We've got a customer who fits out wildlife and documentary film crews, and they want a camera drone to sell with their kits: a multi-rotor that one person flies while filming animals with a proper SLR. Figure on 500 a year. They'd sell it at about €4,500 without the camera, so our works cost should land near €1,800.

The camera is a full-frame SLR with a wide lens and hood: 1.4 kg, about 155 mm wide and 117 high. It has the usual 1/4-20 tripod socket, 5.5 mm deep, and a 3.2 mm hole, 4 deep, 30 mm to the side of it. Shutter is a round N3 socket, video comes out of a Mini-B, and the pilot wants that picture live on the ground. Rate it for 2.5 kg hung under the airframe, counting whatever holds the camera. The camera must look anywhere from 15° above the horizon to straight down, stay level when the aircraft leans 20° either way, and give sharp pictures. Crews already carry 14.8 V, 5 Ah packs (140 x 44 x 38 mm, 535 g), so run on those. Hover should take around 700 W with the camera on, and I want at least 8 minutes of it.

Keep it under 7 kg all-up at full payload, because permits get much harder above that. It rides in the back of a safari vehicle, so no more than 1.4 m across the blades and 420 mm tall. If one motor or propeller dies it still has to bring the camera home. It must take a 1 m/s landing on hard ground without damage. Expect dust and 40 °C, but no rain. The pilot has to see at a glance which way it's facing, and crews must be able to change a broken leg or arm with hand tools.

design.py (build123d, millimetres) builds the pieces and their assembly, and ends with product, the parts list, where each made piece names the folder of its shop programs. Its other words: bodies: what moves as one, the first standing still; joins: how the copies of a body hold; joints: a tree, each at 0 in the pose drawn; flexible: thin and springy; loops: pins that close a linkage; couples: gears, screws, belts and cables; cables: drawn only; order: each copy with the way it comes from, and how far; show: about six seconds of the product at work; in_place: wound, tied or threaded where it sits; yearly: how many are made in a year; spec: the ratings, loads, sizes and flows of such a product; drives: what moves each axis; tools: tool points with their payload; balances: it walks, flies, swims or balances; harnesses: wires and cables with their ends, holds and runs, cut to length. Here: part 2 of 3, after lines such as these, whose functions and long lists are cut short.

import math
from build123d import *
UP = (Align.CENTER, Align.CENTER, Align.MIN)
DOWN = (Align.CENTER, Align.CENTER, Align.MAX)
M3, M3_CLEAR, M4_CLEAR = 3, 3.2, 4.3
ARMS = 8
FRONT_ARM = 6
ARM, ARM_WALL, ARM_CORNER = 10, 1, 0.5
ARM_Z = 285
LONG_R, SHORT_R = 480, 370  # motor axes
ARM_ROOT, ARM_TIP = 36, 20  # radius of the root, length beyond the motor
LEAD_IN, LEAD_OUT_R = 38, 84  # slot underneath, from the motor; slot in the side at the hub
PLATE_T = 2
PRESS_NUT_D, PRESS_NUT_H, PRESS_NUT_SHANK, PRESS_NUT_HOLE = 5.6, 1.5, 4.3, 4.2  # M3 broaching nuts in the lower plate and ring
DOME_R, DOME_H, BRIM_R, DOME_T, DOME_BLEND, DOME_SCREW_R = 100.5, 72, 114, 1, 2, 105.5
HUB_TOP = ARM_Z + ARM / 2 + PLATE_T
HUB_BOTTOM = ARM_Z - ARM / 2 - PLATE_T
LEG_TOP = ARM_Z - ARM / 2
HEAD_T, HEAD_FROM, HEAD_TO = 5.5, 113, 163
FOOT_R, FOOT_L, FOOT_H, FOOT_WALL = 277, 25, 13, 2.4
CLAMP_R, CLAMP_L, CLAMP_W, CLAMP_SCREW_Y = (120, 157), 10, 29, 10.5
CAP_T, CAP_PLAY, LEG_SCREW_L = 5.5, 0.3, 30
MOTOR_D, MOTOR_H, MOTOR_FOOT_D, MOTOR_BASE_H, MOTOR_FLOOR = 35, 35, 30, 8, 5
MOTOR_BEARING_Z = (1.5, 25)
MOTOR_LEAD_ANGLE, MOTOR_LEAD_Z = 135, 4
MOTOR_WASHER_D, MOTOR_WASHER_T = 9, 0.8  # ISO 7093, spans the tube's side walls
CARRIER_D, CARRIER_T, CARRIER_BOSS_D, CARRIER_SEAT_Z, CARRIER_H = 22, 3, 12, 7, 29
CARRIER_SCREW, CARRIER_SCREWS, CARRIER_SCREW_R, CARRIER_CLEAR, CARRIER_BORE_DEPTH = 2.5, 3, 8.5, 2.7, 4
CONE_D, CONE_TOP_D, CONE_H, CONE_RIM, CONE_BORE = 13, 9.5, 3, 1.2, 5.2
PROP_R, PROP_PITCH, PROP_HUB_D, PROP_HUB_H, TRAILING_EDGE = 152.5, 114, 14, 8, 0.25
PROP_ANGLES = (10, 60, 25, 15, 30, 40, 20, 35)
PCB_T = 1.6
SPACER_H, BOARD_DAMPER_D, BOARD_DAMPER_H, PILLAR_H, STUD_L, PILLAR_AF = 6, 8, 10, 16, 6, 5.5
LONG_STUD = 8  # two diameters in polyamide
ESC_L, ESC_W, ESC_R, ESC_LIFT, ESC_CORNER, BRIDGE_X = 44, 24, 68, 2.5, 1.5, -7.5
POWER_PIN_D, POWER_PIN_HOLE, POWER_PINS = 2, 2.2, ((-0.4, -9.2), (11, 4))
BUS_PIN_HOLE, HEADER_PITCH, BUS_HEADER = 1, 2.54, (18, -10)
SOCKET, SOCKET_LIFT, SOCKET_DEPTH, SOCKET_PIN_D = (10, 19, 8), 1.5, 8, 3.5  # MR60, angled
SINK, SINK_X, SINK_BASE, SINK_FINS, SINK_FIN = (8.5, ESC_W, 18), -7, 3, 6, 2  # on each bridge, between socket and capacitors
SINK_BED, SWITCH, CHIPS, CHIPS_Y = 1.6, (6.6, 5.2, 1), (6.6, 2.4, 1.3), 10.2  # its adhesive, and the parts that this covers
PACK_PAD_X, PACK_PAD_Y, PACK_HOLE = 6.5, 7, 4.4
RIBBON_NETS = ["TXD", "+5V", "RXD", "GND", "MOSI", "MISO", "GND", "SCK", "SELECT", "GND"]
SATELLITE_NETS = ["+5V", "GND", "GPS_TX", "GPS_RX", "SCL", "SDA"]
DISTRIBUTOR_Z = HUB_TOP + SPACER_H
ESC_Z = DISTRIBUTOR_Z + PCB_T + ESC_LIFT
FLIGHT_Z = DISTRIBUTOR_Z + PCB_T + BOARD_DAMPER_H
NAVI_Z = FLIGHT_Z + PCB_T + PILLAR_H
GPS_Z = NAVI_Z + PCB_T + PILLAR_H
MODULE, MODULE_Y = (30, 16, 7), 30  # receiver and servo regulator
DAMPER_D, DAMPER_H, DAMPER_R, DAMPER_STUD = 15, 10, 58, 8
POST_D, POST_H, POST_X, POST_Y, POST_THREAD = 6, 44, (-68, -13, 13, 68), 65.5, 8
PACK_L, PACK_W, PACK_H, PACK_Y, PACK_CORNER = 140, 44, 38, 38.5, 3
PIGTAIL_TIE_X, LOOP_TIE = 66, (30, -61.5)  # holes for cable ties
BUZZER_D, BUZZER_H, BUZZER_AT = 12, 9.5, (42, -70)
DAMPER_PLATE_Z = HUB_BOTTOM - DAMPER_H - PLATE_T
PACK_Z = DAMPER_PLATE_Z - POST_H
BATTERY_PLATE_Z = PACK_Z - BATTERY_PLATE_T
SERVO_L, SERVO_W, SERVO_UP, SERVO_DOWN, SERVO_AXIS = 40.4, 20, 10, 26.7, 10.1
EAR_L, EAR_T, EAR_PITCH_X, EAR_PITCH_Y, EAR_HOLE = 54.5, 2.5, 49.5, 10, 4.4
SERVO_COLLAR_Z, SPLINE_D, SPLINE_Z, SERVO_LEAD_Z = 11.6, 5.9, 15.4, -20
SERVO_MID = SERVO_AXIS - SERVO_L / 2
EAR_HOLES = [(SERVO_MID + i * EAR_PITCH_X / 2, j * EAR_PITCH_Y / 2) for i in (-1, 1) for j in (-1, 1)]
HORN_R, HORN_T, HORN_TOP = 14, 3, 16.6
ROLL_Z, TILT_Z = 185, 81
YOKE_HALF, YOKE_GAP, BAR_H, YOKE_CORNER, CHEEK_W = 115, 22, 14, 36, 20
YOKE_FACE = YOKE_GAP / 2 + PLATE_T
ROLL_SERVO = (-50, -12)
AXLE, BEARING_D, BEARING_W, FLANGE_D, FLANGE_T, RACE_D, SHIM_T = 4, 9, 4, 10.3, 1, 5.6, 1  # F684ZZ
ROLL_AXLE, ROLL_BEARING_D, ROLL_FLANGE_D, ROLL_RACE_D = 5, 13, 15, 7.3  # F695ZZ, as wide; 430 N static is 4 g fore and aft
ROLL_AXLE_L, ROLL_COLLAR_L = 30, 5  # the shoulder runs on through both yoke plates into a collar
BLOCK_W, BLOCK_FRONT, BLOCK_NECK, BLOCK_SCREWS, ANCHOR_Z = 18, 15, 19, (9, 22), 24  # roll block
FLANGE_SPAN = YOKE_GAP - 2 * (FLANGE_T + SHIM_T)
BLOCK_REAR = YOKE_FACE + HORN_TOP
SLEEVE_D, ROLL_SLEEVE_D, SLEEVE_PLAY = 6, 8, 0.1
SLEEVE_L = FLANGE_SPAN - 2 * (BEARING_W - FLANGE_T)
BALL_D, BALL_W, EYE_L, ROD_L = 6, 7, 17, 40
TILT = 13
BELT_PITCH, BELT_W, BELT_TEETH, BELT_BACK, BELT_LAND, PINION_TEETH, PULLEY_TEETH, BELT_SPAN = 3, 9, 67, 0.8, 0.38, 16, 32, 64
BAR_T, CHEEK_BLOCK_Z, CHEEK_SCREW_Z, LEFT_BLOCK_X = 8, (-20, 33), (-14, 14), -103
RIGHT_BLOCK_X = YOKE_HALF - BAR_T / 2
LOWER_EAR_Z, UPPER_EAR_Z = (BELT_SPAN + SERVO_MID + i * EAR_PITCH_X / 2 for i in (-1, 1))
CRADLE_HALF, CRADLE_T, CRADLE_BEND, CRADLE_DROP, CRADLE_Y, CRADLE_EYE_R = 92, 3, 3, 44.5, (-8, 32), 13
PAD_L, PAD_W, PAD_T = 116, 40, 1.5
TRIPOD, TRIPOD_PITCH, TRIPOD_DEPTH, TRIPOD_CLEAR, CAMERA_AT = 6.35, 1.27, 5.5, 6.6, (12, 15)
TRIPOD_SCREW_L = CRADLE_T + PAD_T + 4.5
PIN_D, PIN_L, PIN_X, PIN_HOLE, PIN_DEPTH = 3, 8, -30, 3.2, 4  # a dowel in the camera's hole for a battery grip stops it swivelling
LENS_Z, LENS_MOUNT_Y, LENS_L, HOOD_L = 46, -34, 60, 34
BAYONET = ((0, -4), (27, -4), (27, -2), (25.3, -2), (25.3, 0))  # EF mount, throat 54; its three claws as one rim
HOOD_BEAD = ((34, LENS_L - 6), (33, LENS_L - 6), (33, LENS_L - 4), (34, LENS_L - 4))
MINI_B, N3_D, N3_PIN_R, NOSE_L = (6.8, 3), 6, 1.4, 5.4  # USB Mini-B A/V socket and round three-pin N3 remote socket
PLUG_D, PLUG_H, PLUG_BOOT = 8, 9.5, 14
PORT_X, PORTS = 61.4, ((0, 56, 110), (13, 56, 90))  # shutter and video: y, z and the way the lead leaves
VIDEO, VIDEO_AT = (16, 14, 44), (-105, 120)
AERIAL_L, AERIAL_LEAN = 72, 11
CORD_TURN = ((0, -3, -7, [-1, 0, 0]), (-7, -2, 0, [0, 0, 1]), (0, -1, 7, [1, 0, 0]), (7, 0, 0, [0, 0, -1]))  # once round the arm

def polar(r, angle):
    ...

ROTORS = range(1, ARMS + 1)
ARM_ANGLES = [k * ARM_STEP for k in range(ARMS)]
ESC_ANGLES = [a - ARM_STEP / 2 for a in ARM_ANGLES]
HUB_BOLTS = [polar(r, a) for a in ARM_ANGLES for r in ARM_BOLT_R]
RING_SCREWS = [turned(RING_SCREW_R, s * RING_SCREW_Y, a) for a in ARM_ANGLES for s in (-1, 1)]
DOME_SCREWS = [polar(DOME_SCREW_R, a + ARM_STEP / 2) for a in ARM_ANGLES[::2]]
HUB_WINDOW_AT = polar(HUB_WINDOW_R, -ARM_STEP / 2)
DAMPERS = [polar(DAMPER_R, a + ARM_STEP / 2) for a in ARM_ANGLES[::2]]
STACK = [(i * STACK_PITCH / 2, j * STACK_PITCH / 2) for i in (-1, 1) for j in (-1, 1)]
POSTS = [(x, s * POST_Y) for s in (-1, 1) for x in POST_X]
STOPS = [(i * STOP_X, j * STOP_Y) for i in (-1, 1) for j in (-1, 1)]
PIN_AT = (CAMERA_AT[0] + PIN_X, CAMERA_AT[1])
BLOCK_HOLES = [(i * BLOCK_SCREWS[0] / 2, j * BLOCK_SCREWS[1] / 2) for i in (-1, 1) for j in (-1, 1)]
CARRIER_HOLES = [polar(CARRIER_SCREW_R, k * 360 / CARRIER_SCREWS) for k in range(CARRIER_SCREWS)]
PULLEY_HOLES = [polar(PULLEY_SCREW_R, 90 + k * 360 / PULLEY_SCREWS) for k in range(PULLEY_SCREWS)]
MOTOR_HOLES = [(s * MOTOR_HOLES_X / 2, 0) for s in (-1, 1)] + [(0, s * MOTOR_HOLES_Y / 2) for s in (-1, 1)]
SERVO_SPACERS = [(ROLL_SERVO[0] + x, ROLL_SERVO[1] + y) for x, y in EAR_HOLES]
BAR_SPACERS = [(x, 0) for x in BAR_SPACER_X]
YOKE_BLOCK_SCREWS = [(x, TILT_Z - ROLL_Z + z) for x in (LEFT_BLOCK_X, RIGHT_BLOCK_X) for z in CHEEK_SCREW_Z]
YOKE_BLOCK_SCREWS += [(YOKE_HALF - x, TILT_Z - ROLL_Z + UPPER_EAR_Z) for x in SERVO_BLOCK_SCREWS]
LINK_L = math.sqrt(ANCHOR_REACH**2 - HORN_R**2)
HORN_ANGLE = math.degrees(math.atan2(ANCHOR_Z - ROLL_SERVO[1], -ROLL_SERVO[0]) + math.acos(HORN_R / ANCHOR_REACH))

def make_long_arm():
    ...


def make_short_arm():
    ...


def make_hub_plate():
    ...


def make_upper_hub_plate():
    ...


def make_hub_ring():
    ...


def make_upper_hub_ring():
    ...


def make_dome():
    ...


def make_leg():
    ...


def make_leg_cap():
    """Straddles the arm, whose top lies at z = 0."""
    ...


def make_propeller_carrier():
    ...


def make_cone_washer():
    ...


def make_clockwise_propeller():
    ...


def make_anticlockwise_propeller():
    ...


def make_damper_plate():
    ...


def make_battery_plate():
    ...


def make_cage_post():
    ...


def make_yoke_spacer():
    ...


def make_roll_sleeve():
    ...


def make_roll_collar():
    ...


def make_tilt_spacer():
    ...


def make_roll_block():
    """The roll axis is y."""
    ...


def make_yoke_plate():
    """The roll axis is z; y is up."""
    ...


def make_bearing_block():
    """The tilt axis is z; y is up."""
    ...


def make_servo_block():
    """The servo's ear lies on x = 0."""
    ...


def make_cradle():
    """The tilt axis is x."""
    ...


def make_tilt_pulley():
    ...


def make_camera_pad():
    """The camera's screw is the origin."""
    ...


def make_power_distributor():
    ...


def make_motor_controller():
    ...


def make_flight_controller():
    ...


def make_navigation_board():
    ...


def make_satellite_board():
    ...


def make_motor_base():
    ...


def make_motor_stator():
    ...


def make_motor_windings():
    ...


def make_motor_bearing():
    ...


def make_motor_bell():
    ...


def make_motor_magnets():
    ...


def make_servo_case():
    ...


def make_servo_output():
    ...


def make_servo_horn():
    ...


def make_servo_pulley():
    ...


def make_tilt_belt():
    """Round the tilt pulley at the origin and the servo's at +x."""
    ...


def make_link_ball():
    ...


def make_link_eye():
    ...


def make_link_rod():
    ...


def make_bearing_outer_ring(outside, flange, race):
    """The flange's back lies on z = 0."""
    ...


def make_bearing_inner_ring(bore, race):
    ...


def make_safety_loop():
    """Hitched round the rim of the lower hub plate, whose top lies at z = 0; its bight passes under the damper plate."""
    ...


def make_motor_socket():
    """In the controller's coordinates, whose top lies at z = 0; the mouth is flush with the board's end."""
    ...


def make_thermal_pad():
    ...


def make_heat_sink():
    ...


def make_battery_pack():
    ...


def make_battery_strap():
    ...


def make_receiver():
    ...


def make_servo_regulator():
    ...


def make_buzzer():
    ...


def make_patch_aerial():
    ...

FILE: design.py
def make_video_link():
    with BuildPart() as link:
        Box(*VIDEO, align=UP)
        fillet(link.edges().filter_by(Axis.Z), 1.5)
        with Locations(Location((-5, -3, 1), (0, AERIAL_LEAN, 0))):  # aerial: nut, stalk and cap
            Cylinder(3, 9, align=DOWN)
            Cylinder(2.5, AERIAL_L, align=DOWN)
            with Locations((0, 0, -AERIAL_L)):
                Cone(5, 7, 4, align=DOWN)
                Cone(7, 3, 4, align=UP)
        with Locations((0, 0, VIDEO[2])):  # JST GH socket
            Box(4.4, 6.4, 3.2, align=DOWN, mode=Mode.SUBTRACT)
    return link.part


def n3_outline():
    with BuildSketch() as outline:
        Circle(N3_D / 2)
        with Locations((N3_D / 2, 0)):  # key
            Rectangle(1.2, 1.2, mode=Mode.SUBTRACT)
        with PolarLocations(N3_PIN_R, 3, 180):
            Circle(0.4, mode=Mode.SUBTRACT)
    return outline.sketch


def mini_b_outline():
    with BuildSketch() as outline:
        Rectangle(*MINI_B)
        chamfer(outline.vertices().group_by(Axis.Y)[0], 0.9)
    return outline.sketch


def make_camera_body():
    """The tripod socket is the origin; the lens looks along -y."""
    shell = ((-90, -12, 26, 3, 80), (-84, -16, 30, 0, 87), (-40, -17, 30, 0, 92), (44, -17, 30, 0, 91), (57, -16, 29, 0, 85), (62, -11, 24, 3, 78))  # x, front, back, bottom, top
    grip = ((0.5, -72, 30, -39), (3, -72, 33, -42), (30, -72, 34, -44), (54, -72, 34, -43), (61, -72, 33, -41), (67, -72, 35, -46), (72, -72, 35, -46), (80, -71, 33, -39), (86, -70, 30, -30), (90, -69, 26, -21))  # z, x, width, front
    prism = ((66, 76, -33, 28), (90, 66, -35, 29), (101, 50, -33, 30), (109, 38, -21, 29), (113, 26, -4, 26))  # z, width, front, back
    sockets = n3_outline(), mini_b_outline()
    with BuildPart() as body:
        for x, front, back, bottom, top in shell:
            with BuildSketch(Plane.YZ.offset(x)):
                with Locations(((front + back) / 2, (bottom + top) / 2)):
                    RectangleRounded(back - front, top - bottom, 7)
        loft(ruled=True)
        for z, x, width, front in grip:
            with BuildSketch(Plane.XY.offset(z)):
                with Locations((x, (front + 10) / 2)):
                    RectangleRounded(width, 10 - front, 0.42 * width)
        loft(ruled=True)
        for z, width, front, back in prism:
            with BuildSketch(Plane.XY.offset(z)):
                with Locations((0, (front + back) / 2)):
                    RectangleRounded(width, back - front, 0.22 * width)
        loft()
        with BuildSketch(Plane.XZ.offset(10)):  # mirror box
            with Locations((0, LENS_Z - 1)):
                RectangleRounded(86, 86, 30)
        extrude(amount=-LENS_MOUNT_Y - 10, taper=12)
        with BuildSketch(Plane((0, LENS_MOUNT_Y, LENS_Z), x_dir=(1, 0, 0), z_dir=(0, 0, -1))):
            Polygon(*BAYONET, (0, 0), align=None)
        revolve(axis=Axis((0, 0, LENS_Z), (0, 1, 0)), mode=Mode.SUBTRACT)
        with Locations((44, 8, 86)):  # mode dial
            Cylinder(11, 13, align=UP)
            Cylinder(3, 14, align=UP)
        with Locations((0, 14, 110)):  # flash shoe
            Box(22, 20, 6.5, align=UP)
        with Locations((0, 16, 114.5)):
            Box(16, 20, 3, align=UP, mode=Mode.SUBTRACT)
        with Locations(Location((-54, 10, 90.4), (0, -6.5, 0))):  # top display
            Box(34, 20, 1.6, mode=Mode.SUBTRACT)
        with Locations(Location((-71, -36, 79), (45, 0, 0))):  # shutter button
            Cylinder(5, 8)
        with Locations(Location((-70, -22, 83), (90, 0, 0))):  # main dial
            Cylinder(9, 4)
        with Locations(Location((43, -18, LENS_Z), (90, 0, 0))):  # lens release
            Cylinder(6, 16)
        with Locations((-87, 8, 80), (60, 8, 79)):  # strap lugs
            Box(6, 12, 5)
        with Locations((62, 6.5, 40)):  # port flaps
            with Locations((0, -6.5, 0), (0, 6.5, 0)):
                Box(1.2, 11, 48, mode=Mode.SUBTRACT)
        with BuildSketch(Plane.XZ.offset(-26)):  # eyecup
            with Locations((0, 96)):
                RectangleRounded(38, 24, 7)
                RectangleRounded(20, 13, 3, mode=Mode.SUBTRACT)
        extrude(amount=-10)
        with BuildSketch(Plane.XZ.offset(-28)):  # screen, thumb wheel and buttons
            with Locations((4, 42)):
                RectangleRounded(76, 56, 3)
            with Locations((-54, 34)):
                Circle(14)
            with Locations(*[(48, z) for z in range(20, 70, 12)], (-46, 64), (-58, 76), (-70, 75)):
                Circle(3.5)
        extrude(amount=-3.5)
        Cylinder(TRIPOD / 2, TRIPOD_DEPTH, align=UP, mode=Mode.SUBTRACT)
        with Locations((PIN_X, 0)):
            Cylinder(PIN_HOLE / 2, PIN_DEPTH, align=UP, mode=Mode.SUBTRACT)
        for outline, (y, z, way) in zip(sockets, PORTS):
            extrude(Plane.YZ.offset(PORT_X) * Pos(y, z) * Rot(0, 0, way) * outline, NOSE_L + 0.5, dir=(-1, 0, 0), mode=Mode.SUBTRACT)
    return body.part


def angled_plug(nose):
    with BuildPart() as plug:
        Cylinder(PLUG_D / 2, PLUG_H, align=UP)
        fillet(plug.edges().group_by(Axis.Z)[-1], 1)
        extrude(nose, NOSE_L, dir=(0, 0, -1))
        with Locations(Location((0, 0, PLUG_H - PLUG_D / 2), (0, 90, 0))):
            Cone(2.4, 1.8, PLUG_BOOT, align=UP)
    return plug.part


def make_shutter_plug():
    return angled_plug(n3_outline())


def make_camera_plug():
    return angled_plug(mini_b_outline())


def make_lens():
    """The mount lies on z = 0."""
    with BuildPart() as lens:
        with BuildSketch(Plane.XZ):
            Polygon(*BAYONET, (33, 0), (33, 4), (36, 8), (36, 27), (35.2, 27), (35.2, 28), (37, 28), (37, 46), (35.5, 46), (35.5, LENS_L - 7), (34, LENS_L - 7), *HOOD_BEAD, (34, LENS_L),
                    (32, LENS_L), (32, LENS_L - 3), (29, LENS_L - 3), (25, LENS_L - 8), (25, LENS_L - 11), (0, LENS_L - 11), align=None)
        revolve(axis=Axis.Z)
        with Locations((0, 0, 37)), PolarLocations(37, 48):  # ribs of the focusing ring
            Box(1.4, 1.6, 14, mode=Mode.SUBTRACT)
    return lens.part


def make_lens_glass():
    with BuildPart() as glass:
        with BuildSketch(Plane.XZ):
            with BuildLine():
                RadiusArc((0, LENS_L - 3), (25, LENS_L - 9), 55)
                Polyline((25, LENS_L - 9), (25, LENS_L - 11), (0, LENS_L - 11), (0, LENS_L - 3))
            make_face()
        revolve(axis=Axis.Z)
    return glass.part


def make_lens_hood():
    root = LENS_L - 7
    with BuildPart() as hood:
        with BuildSketch(Plane.XZ):
            Polygon((34, root), (37, root), (37.5, LENS_L), (41.5, LENS_L + HOOD_L), (40, LENS_L + HOOD_L), (36, LENS_L), (34, LENS_L), *HOOD_BEAD[::-1], align=None)
        revolve(axis=Axis.Z)
        with BuildSketch(Plane.XZ) as petals:  # long petals above and below
            Polygon((-50, root), (50, root), (50, LENS_L + 26), (38, LENS_L + 19), (30, LENS_L + 8), (22, LENS_L + HOOD_L - 1),
                    (-22, LENS_L + HOOD_L - 1), (-30, LENS_L + 8), (-38, LENS_L + 19), (-50, LENS_L + 26), align=None)
            fillet(petals.vertices().group_by(Axis.Y)[-1], 16)
        extrude(amount=50, both=True, mode=Mode.INTERSECT)
    return hood.part


def make_tripod_screw():
    with BuildPart() as screw:
        Cylinder(11, 5, align=DOWN)
        with PolarLocations(11.4, 20):
            Hole(1)
        Cylinder(TRIPOD / 2, TRIPOD_SCREW_L, align=UP)
        chamfer(screw.edges().group_by(Axis.Z)[-1], 0.6)
    return screw.part


# ---------------------------------------------------------------- standard parts

PITCH = {2.5: 0.45, 3: 0.5, 4: 0.7, 5: 0.8, TRIPOD: TRIPOD_PITCH}
HEADS = {("ISO4762", 2.5): (4.5, 2.5, 2), ("ISO4762", 3): (5.5, 3, 2.5), ("ISO7380", 3): (5.7, 1.65, 2), ("ISO7380", 4): (7.6, 2.2, 2.5)}  # diameter, height, key
SHOULDERS = {AXLE: (7, 3, 2, 3, 7), ROLL_AXLE: (9, 4, 2.5, 4, 8)}  # head's diameter, height and key; thread and its length
SCREW_FLANGE, NUT_FLANGE = (6.9, 0.7), (7.5, 0.7)  # M3


def make_screw(standard, d, length):
    head, high, key = HEADS[standard, d]
    with BuildPart() as screw:
        with BuildSketch(Plane.XZ):
            with BuildLine():
                side, crown = ((head / 2, 0.15 * high), (0.62 * key, high)) if standard == "ISO7380" else ((head / 2, 0.9 * high), (head / 2 - 0.1 * high, high))
                Polyline(crown, (0, high), (0, -length), (0.38 * d, -length), (d / 2, 0.12 * d - length), (d / 2, 0), (head / 2, 0), side)
                RadiusArc(crown, side, head / 2) if standard == "ISO7380" else Line(crown, side)
            make_face()
        revolve(axis=Axis.Z)
        with BuildSketch(Plane.XY.offset(high)):
            RegularPolygon(key / 2, 6, major_radius=False)
        extrude(amount=-0.55 * high, mode=Mode.SUBTRACT)
    return screw.part


def make_flanged_screw(length):
    plain = make_screw("ISO7380", M3, length)
    with BuildPart() as screw:
        add(plain)
        Cylinder(SCREW_FLANGE[0] / 2, SCREW_FLANGE[1], align=UP)
    return screw.part


def make_shoulder_screw(d, length):
    head, high, key, end, end_l = SHOULDERS[d]
    with BuildPart() as screw:
        Cylinder(head / 2, high, align=UP)
        Cylinder(d / 2 - 0.01, length, align=DOWN)
        chamfer(screw.edges().group_by(Axis.Z)[0] + screw.edges().group_by(Axis.Z)[-1], 0.3)
        Cylinder(end / 2, length + end_l, align=DOWN)
        with BuildSketch(Plane.XY.offset(high)):
            RegularPolygon(key / 2, 6, major_radius=False)
        extrude(amount=-2, mode=Mode.SUBTRACT)
    return screw.part


def make_nut(d, flats, high, collar):
    with BuildPart() as nut:
        Cylinder(0.58 * flats, high, align=UP)
        chamfer(nut.edges().filter_by(GeomType.CIRCLE), 0.07 * flats)
        with BuildSketch():
            RegularPolygon(flats / 2, 6, major_radius=False)
        extrude(amount=high, mode=Mode.INTERSECT)
        with Locations((0, 0, high)):
            Cone(0.47 * flats, 0.4 * flats, collar, align=UP)
        Hole(d / 2)
    return nut.part


def make_flanged_nut():
    plain = make_nut(M3, 5.5, 2.9, 1.6)
    with BuildPart() as nut:
        add(plain)
        Cylinder(NUT_FLANGE[0] / 2, NUT_FLANGE[1], align=UP)
        Hole(M3 / 2)
    return nut.part


def make_press_nut():
    """The body stands on z = 0. The shank's teeth, 4.7 across, which broach the hole, are left off"""
    with BuildPart() as nut:
        Cylinder(PRESS_NUT_D / 2, PRESS_NUT_H, align=UP)
        Cylinder(PRESS_NUT_SHANK / 2, PRESS_NUT_H, align=DOWN)
        Hole(M3 / 2)
    return nut.part


def make_dowel():
    with BuildPart() as dowel:
        Cylinder(PIN_D / 2, PIN_L, align=UP)
        chamfer(dowel.edges().filter_by(GeomType.CIRCLE), 0.3)
    return dowel.part


def make_washer(bore, outside, thick):
    with BuildPart() as washer:
        Cylinder(outside / 2, thick, align=UP)
        Hole(bore / 2)
    return washer.part


def make_pillar(length, stud=0):
    with BuildPart() as pillar:
        with BuildSketch():
            RegularPolygon(PILLAR_AF / 2, 6, major_radius=False)
        extrude(amount=length)
        if stud:
            with Locations((0, 0, length)):
                Cylinder(M3 / 2, stud, align=UP)
            chamfer(pillar.edges().group_by(Axis.Z)[-1], 0.3)
        Cylinder(M3 / 2, stud - 1 if stud else length, align=UP, mode=Mode.SUBTRACT)
    return pillar.part


def make_damper(d, high, thread, stud):
    with BuildPart() as damper:
        with BuildSketch(Plane.XZ):
            with BuildLine():
                Polyline((d / 2, high - 1.5), (d / 2, high), (thread / 2, high), (thread / 2, high + stud - 0.4), (thread / 2 - 0.4, high + stud), (0, high + stud),
                         (0, 5), (thread / 2, 5), (thread / 2, 0), (d / 2, 0), (d / 2, 1.5))
                ThreePointArc((d / 2, 1.5), (0.44 * d, high / 2), (d / 2, high - 1.5))
            make_face()
        revolve(axis=Axis.Z)
    return damper.part


def make_power_pin():
    with BuildPart() as pin:
        with Locations((0, 0, ESC_LIFT / 2)):
            Cylinder(POWER_PIN_D / 2, ESC_LIFT + 2 * PCB_T + 1.6)
            chamfer(pin.edges().filter_by(GeomType.CIRCLE), 0.3)
            Cylinder(1.75, ESC_LIFT)
    return pin.part


def make_bus_header():
    with BuildPart() as header:
        with Locations((0, 0, ESC_LIFT / 2)):
            Box(2 * HEADER_PITCH, HEADER_PITCH, ESC_LIFT)
            with GridLocations(HEADER_PITCH, 0, 2, 1):
                Box(0.64, 0.64, ESC_LIFT + 2 * PCB_T + 1.6)
    return header.part


# ---------------------------------------------------------------- places

OVER = Rot(180, 0, 0)
TO_FRONT, TO_REAR, TO_RIGHT, TO_LEFT = Rot(90, 0, 0), Rot(-90, 0, 0), Rot(0, 90, 0), Rot(0, -90, 0)  # where z points
MOTOR_R = [SHORT_R if k % 2 else LONG_R for k in range(ARMS)]
AT_ARM = [Rot(0, 0, a) for a in ARM_ANGLES]
AT_MOTOR = [at * Pos(r, 0, ARM_Z + ARM / 2) for at, r in zip(AT_ARM, MOTOR_R)]
AT_PROP = [Pos(*polar(r, a), ARM_Z + ARM / 2 + MOTOR_H + CARRIER_SEAT_Z) * Rot(0, 0, turn) for r, a, turn in zip(MOTOR_R, ARM_ANGLES, PROP_ANGLES)]
AT_ESC = [Rot(0, 0, a) * Pos(ESC_R, 0, ESC_Z) * Rot(0, 0, -90) for a in ESC_ANGLES]
AT_CAP = [at * Pos(r, 0, ARM_Z + ARM / 2) for at in AT_ARM[1::2] for r in CLAMP_R]
AT_ROLL = Pos(0, 0, ROLL_Z)
AT_ROLL_SERVO = AT_ROLL * Pos(ROLL_SERVO[0], YOKE_FACE, ROLL_SERVO[1]) * TO_REAR
AT_HORN = AT_ROLL_SERVO * Rot(0, 0, -HORN_ANGLE)
AT_TILT_SERVO = Pos(YOKE_HALF + EAR_T, 0, TILT_Z + BELT_SPAN) * TO_LEFT
AT_TILT = Pos(0, 0, TILT_Z) * Rot(TILT, 0, 0)
AT_PULLEY = AT_TILT * Plane.YZ.offset(CRADLE_HALF).location
AT_CAMERA = AT_TILT * Pos(*CAMERA_AT, PAD_T - CRADLE_DROP)
AT_LENS = AT_CAMERA * Pos(0, LENS_MOUNT_Y, LENS_Z) * TO_FRONT
AT_PLUG = [AT_CAMERA * Plane.YZ.offset(PORT_X).location * Pos(y, z) * Rot(0, 0, way) for y, z, way in PORTS]
AT_ROLL_BEARING = [AT_ROLL * way * Pos(0, 0, FLANGE_SPAN / 2) for way in (TO_FRONT, TO_REAR)]
AT_BEARING = [Pos(LEFT_BLOCK_X + BAR_T / 2, 0, TILT_Z) * TO_RIGHT, Pos(RIGHT_BLOCK_X - BAR_T / 2, 0, TILT_Z) * TO_LEFT]
HORN_BALL = (AT_HORN * Pos(HORN_R, 0, HORN_TOP + BALL_W / 2)).position
ANCHOR_BALL = Vector(0, BLOCK_REAR + BALL_W / 2, ROLL_Z + ANCHOR_Z)
AT_EYE = [Plane(a, x_dir=b - a, z_dir=(0, 1, 0)).location for a, b in ((HORN_BALL, ANCHOR_BALL), (ANCHOR_BALL, HORN_BALL))]
VIDEO_Y = (VIDEO[1] - YOKE_GAP) / 2

if __name__ == "__main__":
    long_arm, short_arm, leg, leg_cap = make_long_arm(), make_short_arm(), make_leg(), make_leg_cap()
    motor_base, stator, windings, motor_bearing, bell, magnets = make_motor_base(), make_motor_stator(), make_motor_windings(), make_motor_bearing(), make_motor_bell(), make_motor_magnets()
    carrier, cone, clockwise, anticlockwise = make_propeller_carrier(), make_cone_washer(), make_clockwise_propeller(), make_anticlockwise_propeller()
    controller, power_pin, bus_header, motor_socket = make_motor_controller(), make_power_pin(), make_bus_header(), make_motor_socket()
    thermal_pad, heat_sink = make_thermal_pad(), make_heat_sink()
    cage_post, pack, strap, safety_loop = make_cage_post(), make_battery_pack(), make_battery_strap(), make_safety_loop()
    yoke_plate, yoke_spacer, bearing_block = make_yoke_plate(), make_yoke_spacer(), make_bearing_block()
    servo_case, servo_output, ball, eye = make_servo_case(), make_servo_output(), make_link_ball(), make_link_eye()
    outer_ring, inner_ring = make_bearing_outer_ring(BEARING_D, FLANGE_D, RACE_D), make_bearing_inner_ring(AXLE, RACE_D)
    roll_outer_ring, roll_inner_ring = make_bearing_outer_ring(ROLL_BEARING_D, ROLL_FLANGE_D, ROLL_RACE_D), make_bearing_inner_ring(ROLL_AXLE, ROLL_RACE_D)
    button = {length: make_screw("ISO7380", 3, length) for length in (6, 8, 10, 14, 16)}
    flanged = {length: make_flanged_screw(length) for length in (8, 10, LEG_SCREW_L)}
    hub_bolt, carrier_screw, damper_screw = make_screw("ISO4762", 3, 16), make_screw("ISO4762", 2.5, 6), make_screw("ISO7380", 4, 6)
    nut3, nut4, nut5, press_nut, flanged_nut = make_nut(3, 5.5, 2.4, 1.6), make_nut(4, 7, 3.2, 1.8), make_nut(5, 8, 4.7, 1.5), make_press_nut(), make_flanged_nut()
    washer, wide_washer = make_washer(M3_CLEAR, 7, 0.5), make_washer(M3_CLEAR, MOTOR_WASHER_D, MOTOR_WASHER_T)
    shim, roll_shim = make_washer(AXLE + 0.05, SLEEVE_D, SHIM_T), make_washer(ROLL_AXLE + 0.05, ROLL_SLEEVE_D, SHIM_T)
    dome_post, stack_spacer, pillar, top_pillar = make_pillar(ARM), make_pillar(SPACER_H, STUD_L), make_pillar(PILLAR_H, LONG_STUD), make_pillar(PILLAR_H)
    board_damper, mount_damper = make_damper(BOARD_DAMPER_D, BOARD_DAMPER_H, 3, LONG_STUD), make_damper(DAMPER_D, DAMPER_H, 4, DAMPER_STUD)
    assembly = Compound(children=[
        Pos(0, 0, HUB_BOTTOM) * make_hub_plate(),  # Hub plate-1
        Pos(0, 0, HUB_TOP - PLATE_T) * make_upper_hub_plate(),  # Upper hub plate-1
        *[at * Pos(ARM_ROOT, 0, ARM_Z) * long_arm for at in AT_ARM[:FRONT_ARM:2]],  # Long arm
        AT_ARM[FRONT_ARM] * Pos(ARM_ROOT, 0, ARM_Z) * long_arm,  # Front arm-1
        *[at * Pos(ARM_ROOT, 0, ARM_Z) * short_arm for at in AT_ARM[1::2]],  # Short arm
        *[Pos(x, y, HUB_TOP) * hub_bolt for x, y in HUB_BOLTS],  # Hub bolt
        *[Pos(x, y, HUB_BOTTOM) * OVER * press_nut for x, y in HUB_BOLTS],  # Hub nut
        Pos(0, 0, HUB_BOTTOM) * make_hub_ring(),  # Hub ring-1
        Pos(0, 0, HUB_TOP - PLATE_T) * make_upper_hub_ring(),  # Upper hub ring-1
        *[Pos(x, y, HUB_TOP) * button[16] for x, y in RING_SCREWS],  # Ring screw
        *[Pos(x, y, HUB_BOTTOM) * OVER * press_nut for x, y in RING_SCREWS],  # Ring nut
        *[Pos(x, y, LEG_TOP) * dome_post for x, y in DOME_SCREWS],  # Dome post
        *[Pos(x, y, HUB_BOTTOM) * OVER * button[6] for x, y in DOME_SCREWS],  # Dome post screw
        Pos(0, 0, HUB_TOP) * make_dome(),  # Dome-1
        *[Pos(x, y, HUB_TOP + DOME_T) * button[8] for x, y in DOME_SCREWS],  # Dome screw
        *[at * Pos(FOOT_R, 0, 0) * TO_FRONT * leg for at in AT_ARM[1::2]],  # Leg
        *[at * leg_cap for at in AT_CAP],  # Leg cap
        *[at * Pos(0, s * CLAMP_SCREW_Y, CAP_T) * flanged[LEG_SCREW_L] for at in AT_CAP for s in (-1, 1)],  # Leg screw
        *[at * Pos(0, s * CLAMP_SCREW_Y, -ARM - HEAD_T) * OVER * flanged_nut for at in AT_CAP for s in (-1, 1)],  # Leg nut
        *[at * motor_base for at in AT_MOTOR],  # Motor base
        *[at * stator for at in AT_MOTOR],  # Motor stator
        *[at * windings for at in AT_MOTOR],  # Motor windings
        *[at * Pos(0, 0, z) * motor_bearing for at in AT_MOTOR for z in MOTOR_BEARING_Z],  # Motor bearing
        *[at * bell for at in AT_MOTOR],  # Motor bell
        *[at * magnets for at in AT_MOTOR],  # Motor magnets
        *[at * Pos(x, y, -ARM) * OVER * wide_washer for at in AT_MOTOR for x, y in MOTOR_HOLES[:2]],  # Motor washer
        *[at * Pos(x, y, -ARM - MOTOR_WASHER_T) * OVER * button[14] for at in AT_MOTOR for x, y in MOTOR_HOLES[:2]],  # Motor screw
        *[at * Pos(0, 0, MOTOR_H) * carrier for at in AT_MOTOR],  # Propeller carrier
        *[at * Pos(x, y, MOTOR_H + CARRIER_T) * carrier_screw for at in AT_MOTOR for x, y in CARRIER_HOLES],  # Carrier screw
        *[at * clockwise for at in AT_PROP[::2]],  # Clockwise propeller
        *[at * anticlockwise for at in AT_PROP[1::2]],  # Anticlockwise propeller
        *[at * Pos(0, 0, PROP_HUB_H) * cone for at in AT_PROP],  # Cone washer
        *[at * Pos(0, 0, PROP_HUB_H + CONE_H) * nut5 for at in AT_PROP],  # Propeller nut
        *[Pos(x, y, HUB_TOP) * stack_spacer for x, y in STACK],  # Stack spacer

        *[Pos(x, y, HUB_TOP - PLATE_T) * OVER * button[6] for x, y in STACK],  # Stack screw
        Pos(0, 0, DISTRIBUTOR_Z) * make_power_distributor(),  # Power distributor-1
        *[at * Pos(x, y, -ESC_LIFT) * power_pin for at in AT_ESC for x, y in POWER_PINS],  # Power pin
        *[at * Pos(*BUS_HEADER, -ESC_LIFT) * bus_header for at in AT_ESC],  # Bus header
        *[at * controller for at in AT_ESC],  # Motor controller
        *[at * Pos(0, 0, PCB_T) * motor_socket for at in AT_ESC],  # Motor socket
        *[at * Pos(SINK_X, 0, PCB_T) * thermal_pad for at in AT_ESC],  # Thermal pad
        *[at * Pos(SINK_X, 0, PCB_T + SINK_BED) * heat_sink for at in AT_ESC],  # Heat sink
        Pos(0, -MODULE_Y, DISTRIBUTOR_Z + PCB_T) * make_receiver(),  # Receiver-1
        Pos(0, MODULE_Y, DISTRIBUTOR_Z + PCB_T) * make_servo_regulator(),  # Servo regulator-1
        *[Pos(x, y, DISTRIBUTOR_Z + PCB_T) * board_damper for x, y in STACK],  # Board damper
        Pos(0, 0, FLIGHT_Z) * make_flight_controller(),  # Flight controller-1
        *[Pos(x, y, FLIGHT_Z + PCB_T) * pillar for x, y in STACK],  # Board pillar
        *[Pos(x, y, NAVI_Z + PCB_T) * top_pillar for x, y in STACK],  # Top pillar
        Pos(0, 0, NAVI_Z) * make_navigation_board(),  # Navigation board-1
        Pos(0, 0, GPS_Z) * make_satellite_board(),  # Satellite board-1
        Pos(0, 0, GPS_Z + PCB_T) * make_patch_aerial(),  # Patch aerial-1
        *[Pos(x, y, GPS_Z + PCB_T) * button[8] for x, y in STACK],  # Board screw
        *[Pos(x, y, HUB_BOTTOM - DAMPER_H) * mount_damper for x, y in DAMPERS],  # Mount damper
        *[Pos(x, y, LEG_TOP) * nut4 for x, y in DAMPERS],  # Damper nut
        *[Pos(x, y, DAMPER_PLATE_Z) * OVER * damper_screw for x, y in DAMPERS],  # Damper screw
        Pos(0, 0, DAMPER_PLATE_Z) * make_damper_plate(),  # Damper plate-1
        *[at * Pos(0, HUB_WINDOW_AT[1], LEG_TOP) * safety_loop for at in AT_ARM[::2]],  # Safety loop
        Pos(*BUZZER_AT, DAMPER_PLATE_Z) * make_buzzer(),  # Buzzer-1
        *[Pos(x, y, PACK_Z) * cage_post for x, y in POSTS],  # Cage post
        *[Pos(x, y, DAMPER_PLATE_Z + PLATE_T) * button[8] for x, y in POSTS],  # Upper post screw
        *[Pos(x, y, BATTERY_PLATE_Z) * OVER * button[8] for x, y in POSTS],  # Lower post screw
        Pos(0, 0, BATTERY_PLATE_Z) * make_battery_plate(),  # Battery plate-1
        *[Pos(x, y, PACK_Z) * top_pillar for x, y in STOPS],  # Pack stop
        *[Pos(x, y, BATTERY_PLATE_Z) * OVER * button[10] for x, y in STOPS],  # Stop screw
        *[Pos(0, s * PACK_Y, PACK_Z) * pack for s in (-1, 1)],  # Battery pack
        *[Pos(0, s * PACK_Y, BATTERY_PLATE_Z) * strap for s in (-1, 1)],  # Battery strap
        AT_ROLL * make_roll_block(),  # Roll block-1
        *[Pos(x, y, PACK_Z) * button[10] for x, y in BLOCK_HOLES],  # Block screw
        *[at * roll_outer_ring for at in AT_ROLL_BEARING],  # Roll bearing outer ring
        *[at * roll_inner_ring for at in AT_ROLL_BEARING],  # Roll bearing inner ring
        AT_ROLL * TO_REAR * Pos(0, 0, -SLEEVE_L / 2) * make_roll_sleeve(),  # Roll sleeve-1
        *[at * Pos(0, 0, FLANGE_T) * roll_shim for at in AT_ROLL_BEARING],  # Roll shim
        AT_ROLL * TO_FRONT * Pos(0, 0, YOKE_FACE) * make_shoulder_screw(ROLL_AXLE, ROLL_AXLE_L),  # Roll axle-1
        AT_ROLL * TO_REAR * Pos(0, 0, YOKE_FACE) * make_roll_collar(),  # Roll collar-1
        AT_ROLL * TO_REAR * Pos(0, 0, YOKE_FACE + ROLL_COLLAR_L) * make_washer(M4_CLEAR, 9, 0.8),  # Roll washer-1
        AT_ROLL * TO_REAR * Pos(0, 0, YOKE_FACE + ROLL_COLLAR_L + 0.8) * nut4,  # Roll nut-1
        *[at * outer_ring for at in AT_BEARING],  # Bearing outer ring
        *[at * inner_ring for at in AT_BEARING],  # Bearing inner ring
        AT_BEARING[1] * Pos(0, 0, FLANGE_T) * shim,  # Shim-1
        AT_BEARING[0] * OVER * Pos(0, 0, BEARING_W - FLANGE_T) * make_shoulder_screw(AXLE, 12),  # Left axle-1
        AT_BEARING[1] * OVER * Pos(0, 0, BEARING_W - FLANGE_T) * make_shoulder_screw(AXLE, 20),  # Right axle-1
        *[AT_TILT * way * Pos(0, 0, CRADLE_T - CRADLE_HALF) * washer for way in (TO_RIGHT, TO_LEFT)],  # Axle washer
        *[AT_TILT * way * Pos(0, 0, CRADLE_T - CRADLE_HALF + 0.5) * nut3 for way in (TO_RIGHT, TO_LEFT)],  # Axle nut
        *[AT_ROLL * Pos(0, y, 0) * TO_FRONT * yoke_plate for y in (-YOKE_GAP / 2, YOKE_FACE)],  # Yoke plate
        *[AT_ROLL * TO_FRONT * Pos(x, z, -YOKE_GAP / 2) * yoke_spacer for x, z in SERVO_SPACERS + BAR_SPACERS],  # Yoke spacer
        *[Pos(x, 0, TILT_Z) * Plane.YZ.location * bearing_block for x in (LEFT_BLOCK_X, RIGHT_BLOCK_X)],  # Bearing block
        Pos(YOKE_HALF, 0, TILT_Z + UPPER_EAR_Z) * make_servo_block(),  # Servo block-1
        *[AT_ROLL * Pos(x, -YOKE_FACE, z) * TO_FRONT * button[8] for x, z in SERVO_SPACERS + BAR_SPACERS + YOKE_BLOCK_SCREWS],  # Front yoke screw
        *[AT_ROLL * Pos(x, YOKE_FACE, z) * TO_REAR * button[8] for x, z in BAR_SPACERS + YOKE_BLOCK_SCREWS],  # Rear yoke screw
        AT_ROLL_SERVO * servo_case,  # Roll servo case-1
        AT_HORN * servo_output,  # Roll servo output-1
        AT_TILT_SERVO * servo_case,  # Servo case-1
        AT_TILT_SERVO * servo_output,  # Servo output-1
        *[AT_ROLL_SERVO * Pos(x, y, EAR_T) * flanged[10] for x, y in EAR_HOLES],  # Roll servo screw
        *[AT_TILT_SERVO * Pos(x, y, 0) * OVER * flanged[8] for x, y in EAR_HOLES],  # Tilt servo screw
        AT_HORN * make_servo_horn(),  # Servo horn-1
        AT_TILT_SERVO * make_servo_pulley(),  # Servo pulley-1
        *[at * Pos(0, 0, HORN_TOP) * button[6] for at in (AT_HORN, AT_TILT_SERVO)],  # Spline screw
        *[at * ball for at in AT_EYE],  # Link ball
        *[at * eye for at in AT_EYE],  # Link eye
        AT_EYE[0] * Pos((LINK_L + ROD_L) / 2, 0, 0) * TO_RIGHT * make_link_rod(),  # Link rod-1
        AT_EYE[0] * Pos(0, 0, BALL_W / 2) * button[10],  # Horn ball screw-1
        AT_EYE[1] * Pos(0, 0, BALL_W / 2) * button[14],  # Anchor ball screw-1
        Pos(VIDEO_AT[0], VIDEO_Y, VIDEO_AT[1]) * make_video_link(),  # Video link-1
        AT_TILT * make_cradle(),  # Cradle-1
        AT_TILT * Pos(-CRADLE_HALF, 0, 0) * TO_LEFT * make_tilt_spacer(),  # Tilt spacer-1
        AT_PULLEY * make_tilt_pulley(),  # Tilt pulley-1
        *[AT_PULLEY * Pos(x, y, -CRADLE_T) * OVER * button[10] for x, y in PULLEY_HOLES],  # Pulley screw
        AT_TILT_SERVO * Pos(-BELT_SPAN, 0, SERVO_COLLAR_Z + 2 + BELT_W / 2) * make_tilt_belt(),  # Tilt belt-1
        AT_TILT * Pos(*CAMERA_AT, -CRADLE_DROP) * make_camera_pad(),  # Camera pad-1
        AT_TILT * Pos(*PIN_AT, -CRADLE_DROP - CRADLE_T) * make_dowel(),  # Camera pin-1
        AT_CAMERA * make_camera_body(),  # Camera body-1
        AT_LENS * make_lens(),  # Lens-1
        AT_LENS * make_lens_glass(),  # Lens glass-1
        AT_LENS * make_lens_hood(),  # Lens hood-1
        AT_CAMERA * Pos(0, 0, -PAD_T - CRADLE_T) * make_tripod_screw(),  # Tripod screw-1
        AT_PLUG[0] * make_shutter_plug(),  # Shutter plug-1
        AT_PLUG[1] * make_camera_plug(),  # Camera plug-1
    ])


# ---------------------------------------------------------------- wiring

ABOVE, BELOW, FRONT, REAR, LEFT, RIGHT = [0, 0, 1], [0, 0, -1], [0, -1, 0], [0, 1, 0], [-1, 0, 0], [1, 0, 0]
ARM_COPIES = ["Front arm-1" if k == FRONT_ARM else f"{'Short' if k % 2 else 'Long'} arm-{k // 2 + 1}" for k in range(ARMS)]
CAMERA_PLUGS = ["Shutter plug-1", "Camera plug-1"]
MODULE_END, MODULE_Z = MODULE[0] / 2, DISTRIBUTOR_Z + PCB_T + MODULE[2] / 2
LANE_R, LANE_SWERVE = 86, 8  # leads pass beside a heat sink and drop between the hub plates and the rings
AERIAL_LANE, AERIAL_AT, AERIAL_Z, QUARTER_WAVE = -107, (-25, -86), 262, 31  # 2.4 GHz
PACK_LEAD_Y, PACK_LEAD_Z = 53, 248
# At its rated torque a motor takes 20 A, 16.3 A rms in each lead, and turns its propeller at 6400 rpm. That needs 10.4 V, 70 % of the packs',
# so its controller draws 14 A from them: 56 A a pack, and 81 A for seconds at peak torque. Silicone wire bears 68 A in AWG8 and 21 A in AWG16.
MOTOR_AMPS, PHASE_AMPS, CONTROLLER_AMPS, PACK_AMPS, VOLTS = 20, 16.3, 14, 60, 14.8
ROLL_SUPPLY, TILT_SUPPLY = ((("GND", "brown", amps), ("+6V", "red", amps)) for amps in (1, 0.8))
YOKE_LEAD_Y, YOKE_LEAD_Z = -YOKE_FACE - 2.4, ROLL_Z - 5
SERVO_PLUGS = (([ROLL_SERVO[0] + SERVO_MID, 5, ROLL_Z + 1], REAR), ([76, YOKE_LEAD_Y - 1, ROLL_Z - 1], ABOVE))


def point(at, x, y, z):
    return [round(v, 2) for v in (at * Pos(x, y, z)).position]


def heading(at, x, y, z):
    return point(Rot(*at.orientation), x, y, z)


def socket(board, ref, **more):
    return {"board": board, "ref": ref, **more}


def lead(on, at, out, row, pitch=1.5):
    return {"on": on, "by": "lead", "at": at, "out": out, "row": row, "pitch": pitch}


def wires(a, b, size, *cores):
    """Pin for pin from end a to end b; a core is its net, colour and amps."""
    return [[net, f"{a}.{pin}", f"{b}.{pin}", f"{size} {colour}", amps] for pin, (net, colour, amps) in enumerate(cores, 1)]


def jumper(name, after, a, b, length, points, size, *cores, **run):
    return {"name": name, "after": after, "ends": {"a": a, "b": b}, "runs": [{"via": ["a", length, *points, "b"], **run}], "wires": wires("a", "b", size, *cores)}


def lane(angle):
    return [[*polar(r, angle + aside), z] for r, aside, z in ((LANE_R - 8, LANE_SWERVE, HUB_TOP + 25), (LANE_R, LANE_SWERVE / 2, HUB_TOP + 12), (LANE_R, 0, HUB_BOTTOM))]


def motor_leads(k):
    """Round the arm's side, into it from below, out of its side at the hub and up to the controller's socket. A sleeve guards them in both slots, and silicone beds them there."""
    motor, hub, board, tube = AT_MOTOR[k - 1], AT_ARM[k - 1] * Pos(0, 0, ARM_Z), AT_ESC[k - 1], ARM_COPIES[k - 1]
    side = motor * Rot(0, 0, MOTOR_LEAD_ANGLE)
    loop = [point(motor, *p) for p in ((-18, 16, -4), (-21, 11, -14), (-28, 3, -16))]
    inside = [point(hub, r, 0, 0) for r in (MOTOR_R[k - 1] - LEAD_IN - 12, MOTOR_R[k - 1] - LEAD_IN - 32, LEAD_OUT_R + 32, LEAD_OUT_R + 12)]
    rise = [point(hub, *p) for p in ((80.5, 15, 0), (79.5, 24, 3), (80, 28, 11), (81, 24, 20), (80, 15, 24))]
    plug = {"on": f"Motor socket-{k}", "by": "MR60", "at": point(board, -ESC_L / 2, 0, PCB_T + SOCKET_LIFT + SOCKET[2] / 2), "out": heading(board, -1, 0, 0), "row": heading(board, 0, 1, 0),
            "after": "@distributor", "fitted_in_place": True}
    beds = {"outer": {"by": "glue", "on": tube, "at": point(motor, 2 - LEAD_IN, 0, -ARM - 1.5), "along": heading(motor, -0.8, 0, 0.6)},
            "inner": {"by": "glue", "on": tube, "at": point(hub, LEAD_OUT_R, ARM / 2 + 1.5, 0), "along": heading(hub, -0.6, 0.8, 0)}}
    return {"name": f"Motor leads {k}", "after": f"Motor screw-{2 * k}", "holds": beds,
            "ends": {"a": lead(f"Motor base-{k}", point(side, 16.5, 0, MOTOR_LEAD_Z), heading(side, 1, 0, -0.3), heading(side, 0, (-1) ** k, 0), 2.9), "b": plug},
            "runs": [{"via": ["a", 43, *loop, "outer", MOTOR_R[k - 1] - LEAD_IN - LEAD_OUT_R + 6, *inside, "inner", 55, *rise, "b"], "dressed": True, "cover": "sleeve"}],
            "wires": wires("a", "b", "AWG16 silicone", *[(phase, "black", PHASE_AMPS) for phase in "UVW"])}


def pack_leads(k, side, plug, along, lengths, pack_way, pigtail_way):
    """A pack's own lead, and the pigtail that is soldered to the bare distributor and runs down through the hub and out between the packs."""
    pack, pigtail, cores = f"Pack lead {k}", f"Power pigtail {k}", (("VBAT", "red", PACK_AMPS), ("GND", "black", PACK_AMPS))
    # the plugs' red shrink sleeves are left off
    inline = lambda other, out: {"by": "EC5", "amps": 120, "mm2": 10, "mates": f"{other}.b", "at": plug, "out": out, "row": ABOVE, "after": "Propeller nut-8"}
    y = side * PACK_PAD_Y
    route = [[0, y, DAMPER_PLATE_Z + 8], [24, y, DAMPER_PLATE_Z - 12], "plate", lengths[0], *pigtail_way]
    return [{**jumper(pigtail, "Power distributor-1", socket("Power distributor-1", f"J{k}", out=BELOW), inline(pack, along), 96, route, "AWG8 silicone", *cores),
             "holds": {"plate": {"tie": "Damper plate-1", "at": [PIGTAIL_TIE_X, y, DAMPER_PLATE_Z - 6.5], "along": RIGHT, "after": "@cage"}}},
            jumper(pack, f"Battery strap-{k}", lead(f"Battery pack-{k}", [PACK_L / 2, side * PACK_LEAD_Y, PACK_LEAD_Z], RIGHT, ABOVE, 6.5), inline(pigtail, [-v for v in along]), lengths[1],
                   pack_way, "AWG8 silicone", *cores)]


def camera_lead(k, kind):
    at = AT_PLUG[k - 1]
    return {"on": "Camera body-1", "drawn": CAMERA_PLUGS[k - 1], "by": kind, "at": point(at, PLUG_BOOT, 0, PLUG_H - PLUG_D / 2), "out": heading(at, 1, 0, 0)}


def servo_lead(case, at):
    return lead(case, point(at, SERVO_AXIS, 0, SERVO_LEAD_Z), heading(at, 1, 0, 0), heading(at, 0, 0, 1), 1.3)


def servo_plug(k, mate, out):
    at, row = SERVO_PLUGS[k - 1]
    return {"by": "Dupont 3", "mates": mate, "body": "yoke", "at": at, "out": out, "row": row, "after": "Tripod screw-1"}


def yoke_tie(x):
    return {"tie": "Yoke plate-1", "at": [x, YOKE_LEAD_Y, YOKE_LEAD_Z], "along": RIGHT}


def post_tie(z):
    return {"tie": "Cage post-4", "at": [POST_X[-1], -POST_Y - 5.5, z], "along": BELOW}


HARNESSES = [
    *[motor_leads(k) for k in ROTORS],
    *pack_leads(1, -1, [130, -50, 208], [0.5, 0.8, 0.3], (125, 95), [[86, -57, 242], [98, -74, 222], [109, -79, 205]], [[110, -10, 258], [136, -16, 250], [146, -22, 230]]),
    *pack_leads(2, 1, [108, 47, PACK_LEAD_Z], [0.98, -0.2, 0], (125, 18.6), [], [[100, 5, 257], [132, 5, 254], [145, 24, 251]]),
    jumper("Regulator input", "Servo regulator-1", lead("Servo regulator-1", [-MODULE_END, MODULE_Y + 3, MODULE_Z], LEFT, FRONT, 1.8), socket("Power distributor-1", "J4", out=ABOVE),
           34, [[-24, 35, 305], [-23, 41, 311]], "AWG22 silicone", ("VREG", "red", 2.5), ("GND", "black", 2.5)),
    jumper("Regulator output", "Board pillar-4", lead("Servo regulator-1", [MODULE_END, MODULE_Y + 3, MODULE_Z], RIGHT, REAR, 1.8), socket("Flight controller-1", "J8"),
           60, [[27, 38, 305], [24, 49, 311], [13, 46, 315]], "AWG22 silicone", *[("+6V", "red", 2.7)] * 2, *[("GND", "black", 2.7)] * 2),
    jumper("Bus lead", "Board pillar-4", socket("Power distributor-1", "J3"), socket("Flight controller-1", "J1"),
           70, [[-39, 30, 321], [-22, 45, 320], [-10, 40, 315]], "AWG26", ("VFLIGHT", "red", 0.3), ("GND", "black", 0.3), ("SDA", "blue", 0.01), ("SCL", "yellow", 0.01)),
    jumper("Receiver lead", "Board pillar-4", lead("Receiver-1", [MODULE_END, -MODULE_Y - 3, MODULE_Z], RIGHT, REAR, 1.1), socket("Flight controller-1", "J6"),
           60, [[24, -38, 304], [17, -47, 307], [-3, -44, 313]], "AWG26", ("GND", "brown", 0.05), ("+5V", "red", 0.05), ("PPM", "orange", 0.01)),
    # The aerial is led out in coax; its last quarter wave hangs bare in front of the pack
    {"name": "Receiver aerial", "after": "@cage",
     "ends": {"a": lead("Receiver-1", [-MODULE_END, -MODULE_Y - 3, MODULE_Z], LEFT, REAR), "screen": {"by": "strip", "at": [*AERIAL_AT, AERIAL_Z], "along": BELOW},
              "tip": {"by": "open", "at": [*AERIAL_AT, AERIAL_Z - QUARTER_WAVE], "out": ABOVE}},
     "holds": {"tape": {"by": "tape", "on": f"Motor socket-{FRONT_ARM + 1}", "along": heading(AT_ESC[FRONT_ARM], 0, 1, 0),
                        "at": point(AT_ESC[FRONT_ARM], (SOCKET[0] - ESC_L) / 2, 0, PCB_T + SOCKET_LIFT + SOCKET[2] + 1)}},
     "runs": [["a", 57, [-23, -40, 305], [-15, -48, 311], [-7, -57, 314], "tape", 68, *lane(AERIAL_LANE)[1:], "screen", QUARTER_WAVE, "tip"]],
     "cables": [{"kind": "coax 50 ohm", "d": 1.13, "from": "a", "to": "screen", "cores": [["RF", "1", "1", "white", 0]]}],
     "wires": [["RF", "screen.1", "tip.1", "AWG32 PTFE white", 0]]},
    jumper("Buzzer lead", "@cage", socket("Flight controller-1", "J7"), lead("Buzzer-1", [BUZZER_AT[0], BUZZER_AT[1] - BUZZER_D / 2, DAMPER_PLATE_Z - 3], FRONT, RIGHT, 1.1),
           126, [[17, -39, 317], [37, -45, 319], *lane(-62), [42, -82, 270]], "AWG26", ("+5V", "red", 0.03), ("BUZZER", "black", 0.03)),
    jumper("Satellite lead", "Board screw-4", socket("Navigation board-1", "J2"), socket("Satellite board-1", "J1"),
           35, [[44, 0, 335]], "AWG28", *zip(SATELLITE_NETS, ("red", "black", "white", "green", "yellow", "blue"), (0.07, 0.07, *[0.01] * 4))),
    jumper("Roll servo lead", "Roll servo screw-4", servo_lead("Roll servo case-1", AT_ROLL_SERVO), servo_plug(1, "Mount harness.roll_servo", RIGHT),
           48, [[-28, -5, 174], [-24, 3, 181], [-32, 5, 186]], "AWG26 flex", *ROLL_SUPPLY, ("ROLL", "orange", 0.01)),
    jumper("Tilt servo lead", "Tilt servo screw-4", servo_lead("Servo case-1", AT_TILT_SERVO), servo_plug(2, "Mount harness.tilt_servo", RIGHT),
           68, [[104, -17, 179], [122, -13, 175], [136, -4, 168]], "AWG26 flex", *TILT_SUPPLY, ("TILT", "orange", 0.01)),
    {"name": "Navigation ribbon", "after": "Top pillar-4", "ends": {"a": socket("Flight controller-1", "J2", exit=BELOW), "b": socket("Navigation board-1", "J1", exit=ABOVE)},
     "runs": [["a", 75, [-40, 0, 305], [-48, 0, 324], [-40, 0, 343], "b"]],
     "cables": [{"kind": "ribbon 10-way", "from": "a", "to": "b", "cores": [[net, str(pin), str(pin), "grey", 0.2] for pin, net in enumerate(RIBBON_NETS, 1)]}]},
    {"name": "Mount harness", "after": "Tripod screw-1",
     "ends": {"roll": socket("Flight controller-1", "J3", keyed="marked sleeve"), "tilt": socket("Flight controller-1", "J4", keyed="marked sleeve"),
              "trigger": socket("Flight controller-1", "J5"), "supply": socket("Power distributor-1", "J5"),
              "roll_servo": servo_plug(1, "Roll servo lead.b", LEFT), "tilt_servo": servo_plug(2, "Tilt servo lead.b", LEFT),
              "shutter": camera_lead(1, "N3 push-pull 3"), "picture": camera_lead(2, "mini USB"),  # N3: 1 ground, 2 shutter, 3 focus; Mini-B A/V: 4 video, 5 ground
              "link": {"on": "Video link-1", "by": "JST GH 4", "at": [VIDEO_AT[0], VIDEO_Y, VIDEO_AT[1] + VIDEO[2]], "out": ABOVE, "row": REAR}},
     "holds": {"gather": {"at": [65, -7, 319], "along": [0.95, -0.3, 0]}, "post_top": post_tie(PACK_Z + 32), "post_foot": post_tie(PACK_Z + 14),
               "plate": {"tie": "Battery plate-1", "at": [LOOP_TIE[0], LOOP_TIE[1] - 5, BATTERY_PLATE_Z - 2.4], "along": LEFT},
               "fork": {"at": [0, YOKE_LEAD_Y - 6, YOKE_LEAD_Z], "along": REAR}, "left": yoke_tie(-14), "right": yoke_tie(18), "shoulder": yoke_tie(44),
               "over": {"by": "tape", "on": "Roll servo case-1", "at": [ROLL_SERVO[0] + SERVO_MID, VIDEO_Y, ROLL_Z], "along": LEFT}},
     "runs": [["roll", 28, "gather"], ["tilt", 23, "gather"], ["trigger", 21, "gather"], ["supply", 39, [46, -15, 319], [55, -6.5, 320], "gather"],
              ["gather", 138, *lane(-18), [83, -37, 270], [80, -62, 270], [71, -77.5, 266], "post_top", 18, "post_foot"],
              ["post_foot", 55, [66, -76, 222], [52, -70, 214], "plate", 75, [8, -58, 208], [0, -42, 186], "fork"],
              ["post_foot", 195, [70, -77, 205], [74, -62, 150], [80, -30, 130], "shutter"],
              ["fork", 17, "left", 66, [-22, -15, 174], [-22, -6, 175], [-27, -3, 184], "over", 58, [-92, VIDEO_Y, 184], "link"],
              ["over", 44, [-80, -5, 187], [-88, 0, 187], "roll_servo"],
              ["fork", 21, "right", 26, "shoulder", 19, "tilt_servo"],
              {"via": ["shoulder", 108, [58, -18, 172], [72, -4, 152], [78, 6, 130], "picture"], "cover": "twisted"}],
     "wires": [*wires("roll", "roll_servo", "AWG26 flex", *ROLL_SUPPLY, ("ROLL", "orange", 0.01)),
               *wires("tilt", "tilt_servo", "AWG26 flex", *TILT_SUPPLY, ("TILT", "orange", 0.01)),
               *wires("trigger", "shutter", "AWG26 flex", ("GND", "violet", 0.01), ("SHUTTER", "violet", 0.01)),
               *wires("supply", "link", "AWG26 flex", ("VVIDEO", "red", 0.3), ("GND", "black", 0.3)),
               ["VIDEO", "picture.4", "link.3", "AWG26 flex grey", 0.01], ["GND", "picture.5", "link.4", "AWG26 flex black", 0.01]]},
]


# ---------------------------------------------------------------- product


def copies(name, last, first=1):
    return [f"{name}-{k}" for k in range(first, last + 1)]


def share(name, each, k):
    """The copies that belong to rotor k."""
    return copies(name, each * k, each * (k - 1) + 1)


def made(folder, material, finish):
    return {"folder": folder, "material": material, "finish": finish}


def unit(name, material, finish, grams, *threads):
    return {"bought": name, "material": material, "finish": finish, "grams": grams, **({"threads": list(threads)} if threads else {})}


def thread(male, d, z0, z1, x=0, y=0):
    return {"male": male, "d": d, "pitch": PITCH[d], "from": [x, y, z0], "to": [x, y, z1]}


def button_head(length):
    return {"bought": f"ISO7380 M3x{length}", "finish": "blackened steel"}


def flanged_head(length):
    return unit(f"flanged button head screw ISO 7380-2 M3 x {length}", "steel", "blackened steel", round(0.35 + 0.045 * length, 2), thread(True, M3, 0, -length))


def axle(d, length, grams):
    end, end_l = SHOULDERS[d][3:]
    return unit(f"shoulder screw {d} x {length}, M{end}, stainless", "stainless steel", "stainless steel", grams, thread(True, end, -length, -length - end_l))


def put(names, way=None, travel=30):
    return {"put": [names] if isinstance(names, str) else names, **({"from": way, "travel": travel} if way else {})}


def bearing(name, k):
    return [f"{name} outer ring-{k}", f"{name} inner ring-{k}"]


def arm_group(k):
    """An arm gets its motor and leads on the bench."""
    motor = [f"Motor {part}-{k}" for part in ("base", "stator", "windings", "bell", "magnets")] + share("Motor bearing", 2, k)
    return {"group": f"arm {k}", "steps": [put(ARM_COPIES[k - 1]), put(motor, ABOVE), put(share("Motor washer", 2, k), BELOW), put(share("Motor screw", 2, k), BELOW),
                                           put(f"Propeller carrier-{k}", ABOVE), put(share("Carrier screw", CARRIER_SCREWS, k), ABOVE, 40)]}


def bolt_arm(k):
    return put(share("Hub bolt", 2, k), ABOVE)


def cord(y, hook):
    inward = -math.copysign(1, y)
    knot = [3, y + 5 * inward, ARM_Z - 12]
    taut = list((Vector(hook) - Vector(knot)).normalized())
    turn = [["frame", [x, y + shift * inward, ARM_Z + z], way] for x, shift, z, way in CORD_TURN]
    return {"d": 2.5, "finish": "#e6c23c plastic", "through": [*turn, ["frame", knot, taut], ["cradle", hook, taut]]}


def spin(degrees):
    return {f"rotor {k}": degrees * (-1) ** k for k in ROTORS}


PROPELLERS = [f"{'Anticlockwise' if k % 2 else 'Clockwise'} propeller-{k // 2 + 1}" for k in range(ARMS)]
CAMERA_COPIES = ["Camera body-1", "Lens-1", "Lens glass-1", "Lens hood-1"]
ON_CRADLE = [0, *polar(1, 90 + TILT)]
LAMINATE = "G10 laminate"  # black glass-epoxy
ALLOY, TUBE, NYLON = "aluminium 6061-T6", "aluminium 6063-T6", "PA6-GF30"
POLYESTER = "PBT-GF30"  # black; unlike polyamide it stays stiff in damp air
BLACK, ANODISED = "#1d1d1f plastic", "black anodised"
MOTOR = "brushless outrunner motor 2814, 760 KV, 14.8 V 20 A 350 W, shaft 4"
SERVO = "digital model servo 40 x 20, metal gears, 270 deg, 6 V 2.3 A, 1.8 N m"
ROLL_DRIVE = "digital model servo 40 x 20, steel gears, 180 deg, 6 V 3 A, 3 N m"
BEARING = "flanged ball bearing F684ZZ, 4 x 9 x 4"
ROLL_BEARING = "flanged ball bearing F695ZZ, 5 x 13 x 4"
BALL_LINK = "ball link M3, ball 6 with bore 3"
CAMERA = "full-frame SLR camera with wide lens and petal hood"

product = {
    "name": "Octocopter camera drone",
    "yearly": 500,
    "balances": True,
    "pieces": {
        "Hub plate": made("hub_plate", LAMINATE, BLACK),
        "Upper hub plate": made("upper_hub_plate", LAMINATE, BLACK),
        "Hub ring": made("hub_ring", LAMINATE, BLACK),
        "Upper hub ring": made("upper_hub_ring", LAMINATE, BLACK),
        "Long arm": made("long_arm", TUBE, ANODISED),
        "Front arm": made("long_arm", TUBE, "red anodised"),
        "Short arm": made("short_arm", "aluminium 7075-T6", ANODISED),  # a landing on two legs would bend 6061-T6
        "Dome": made("dome", "PETG", "#4a4c53 plastic"),
        "Leg": made("leg", POLYESTER, "#2b2c30 plastic"),
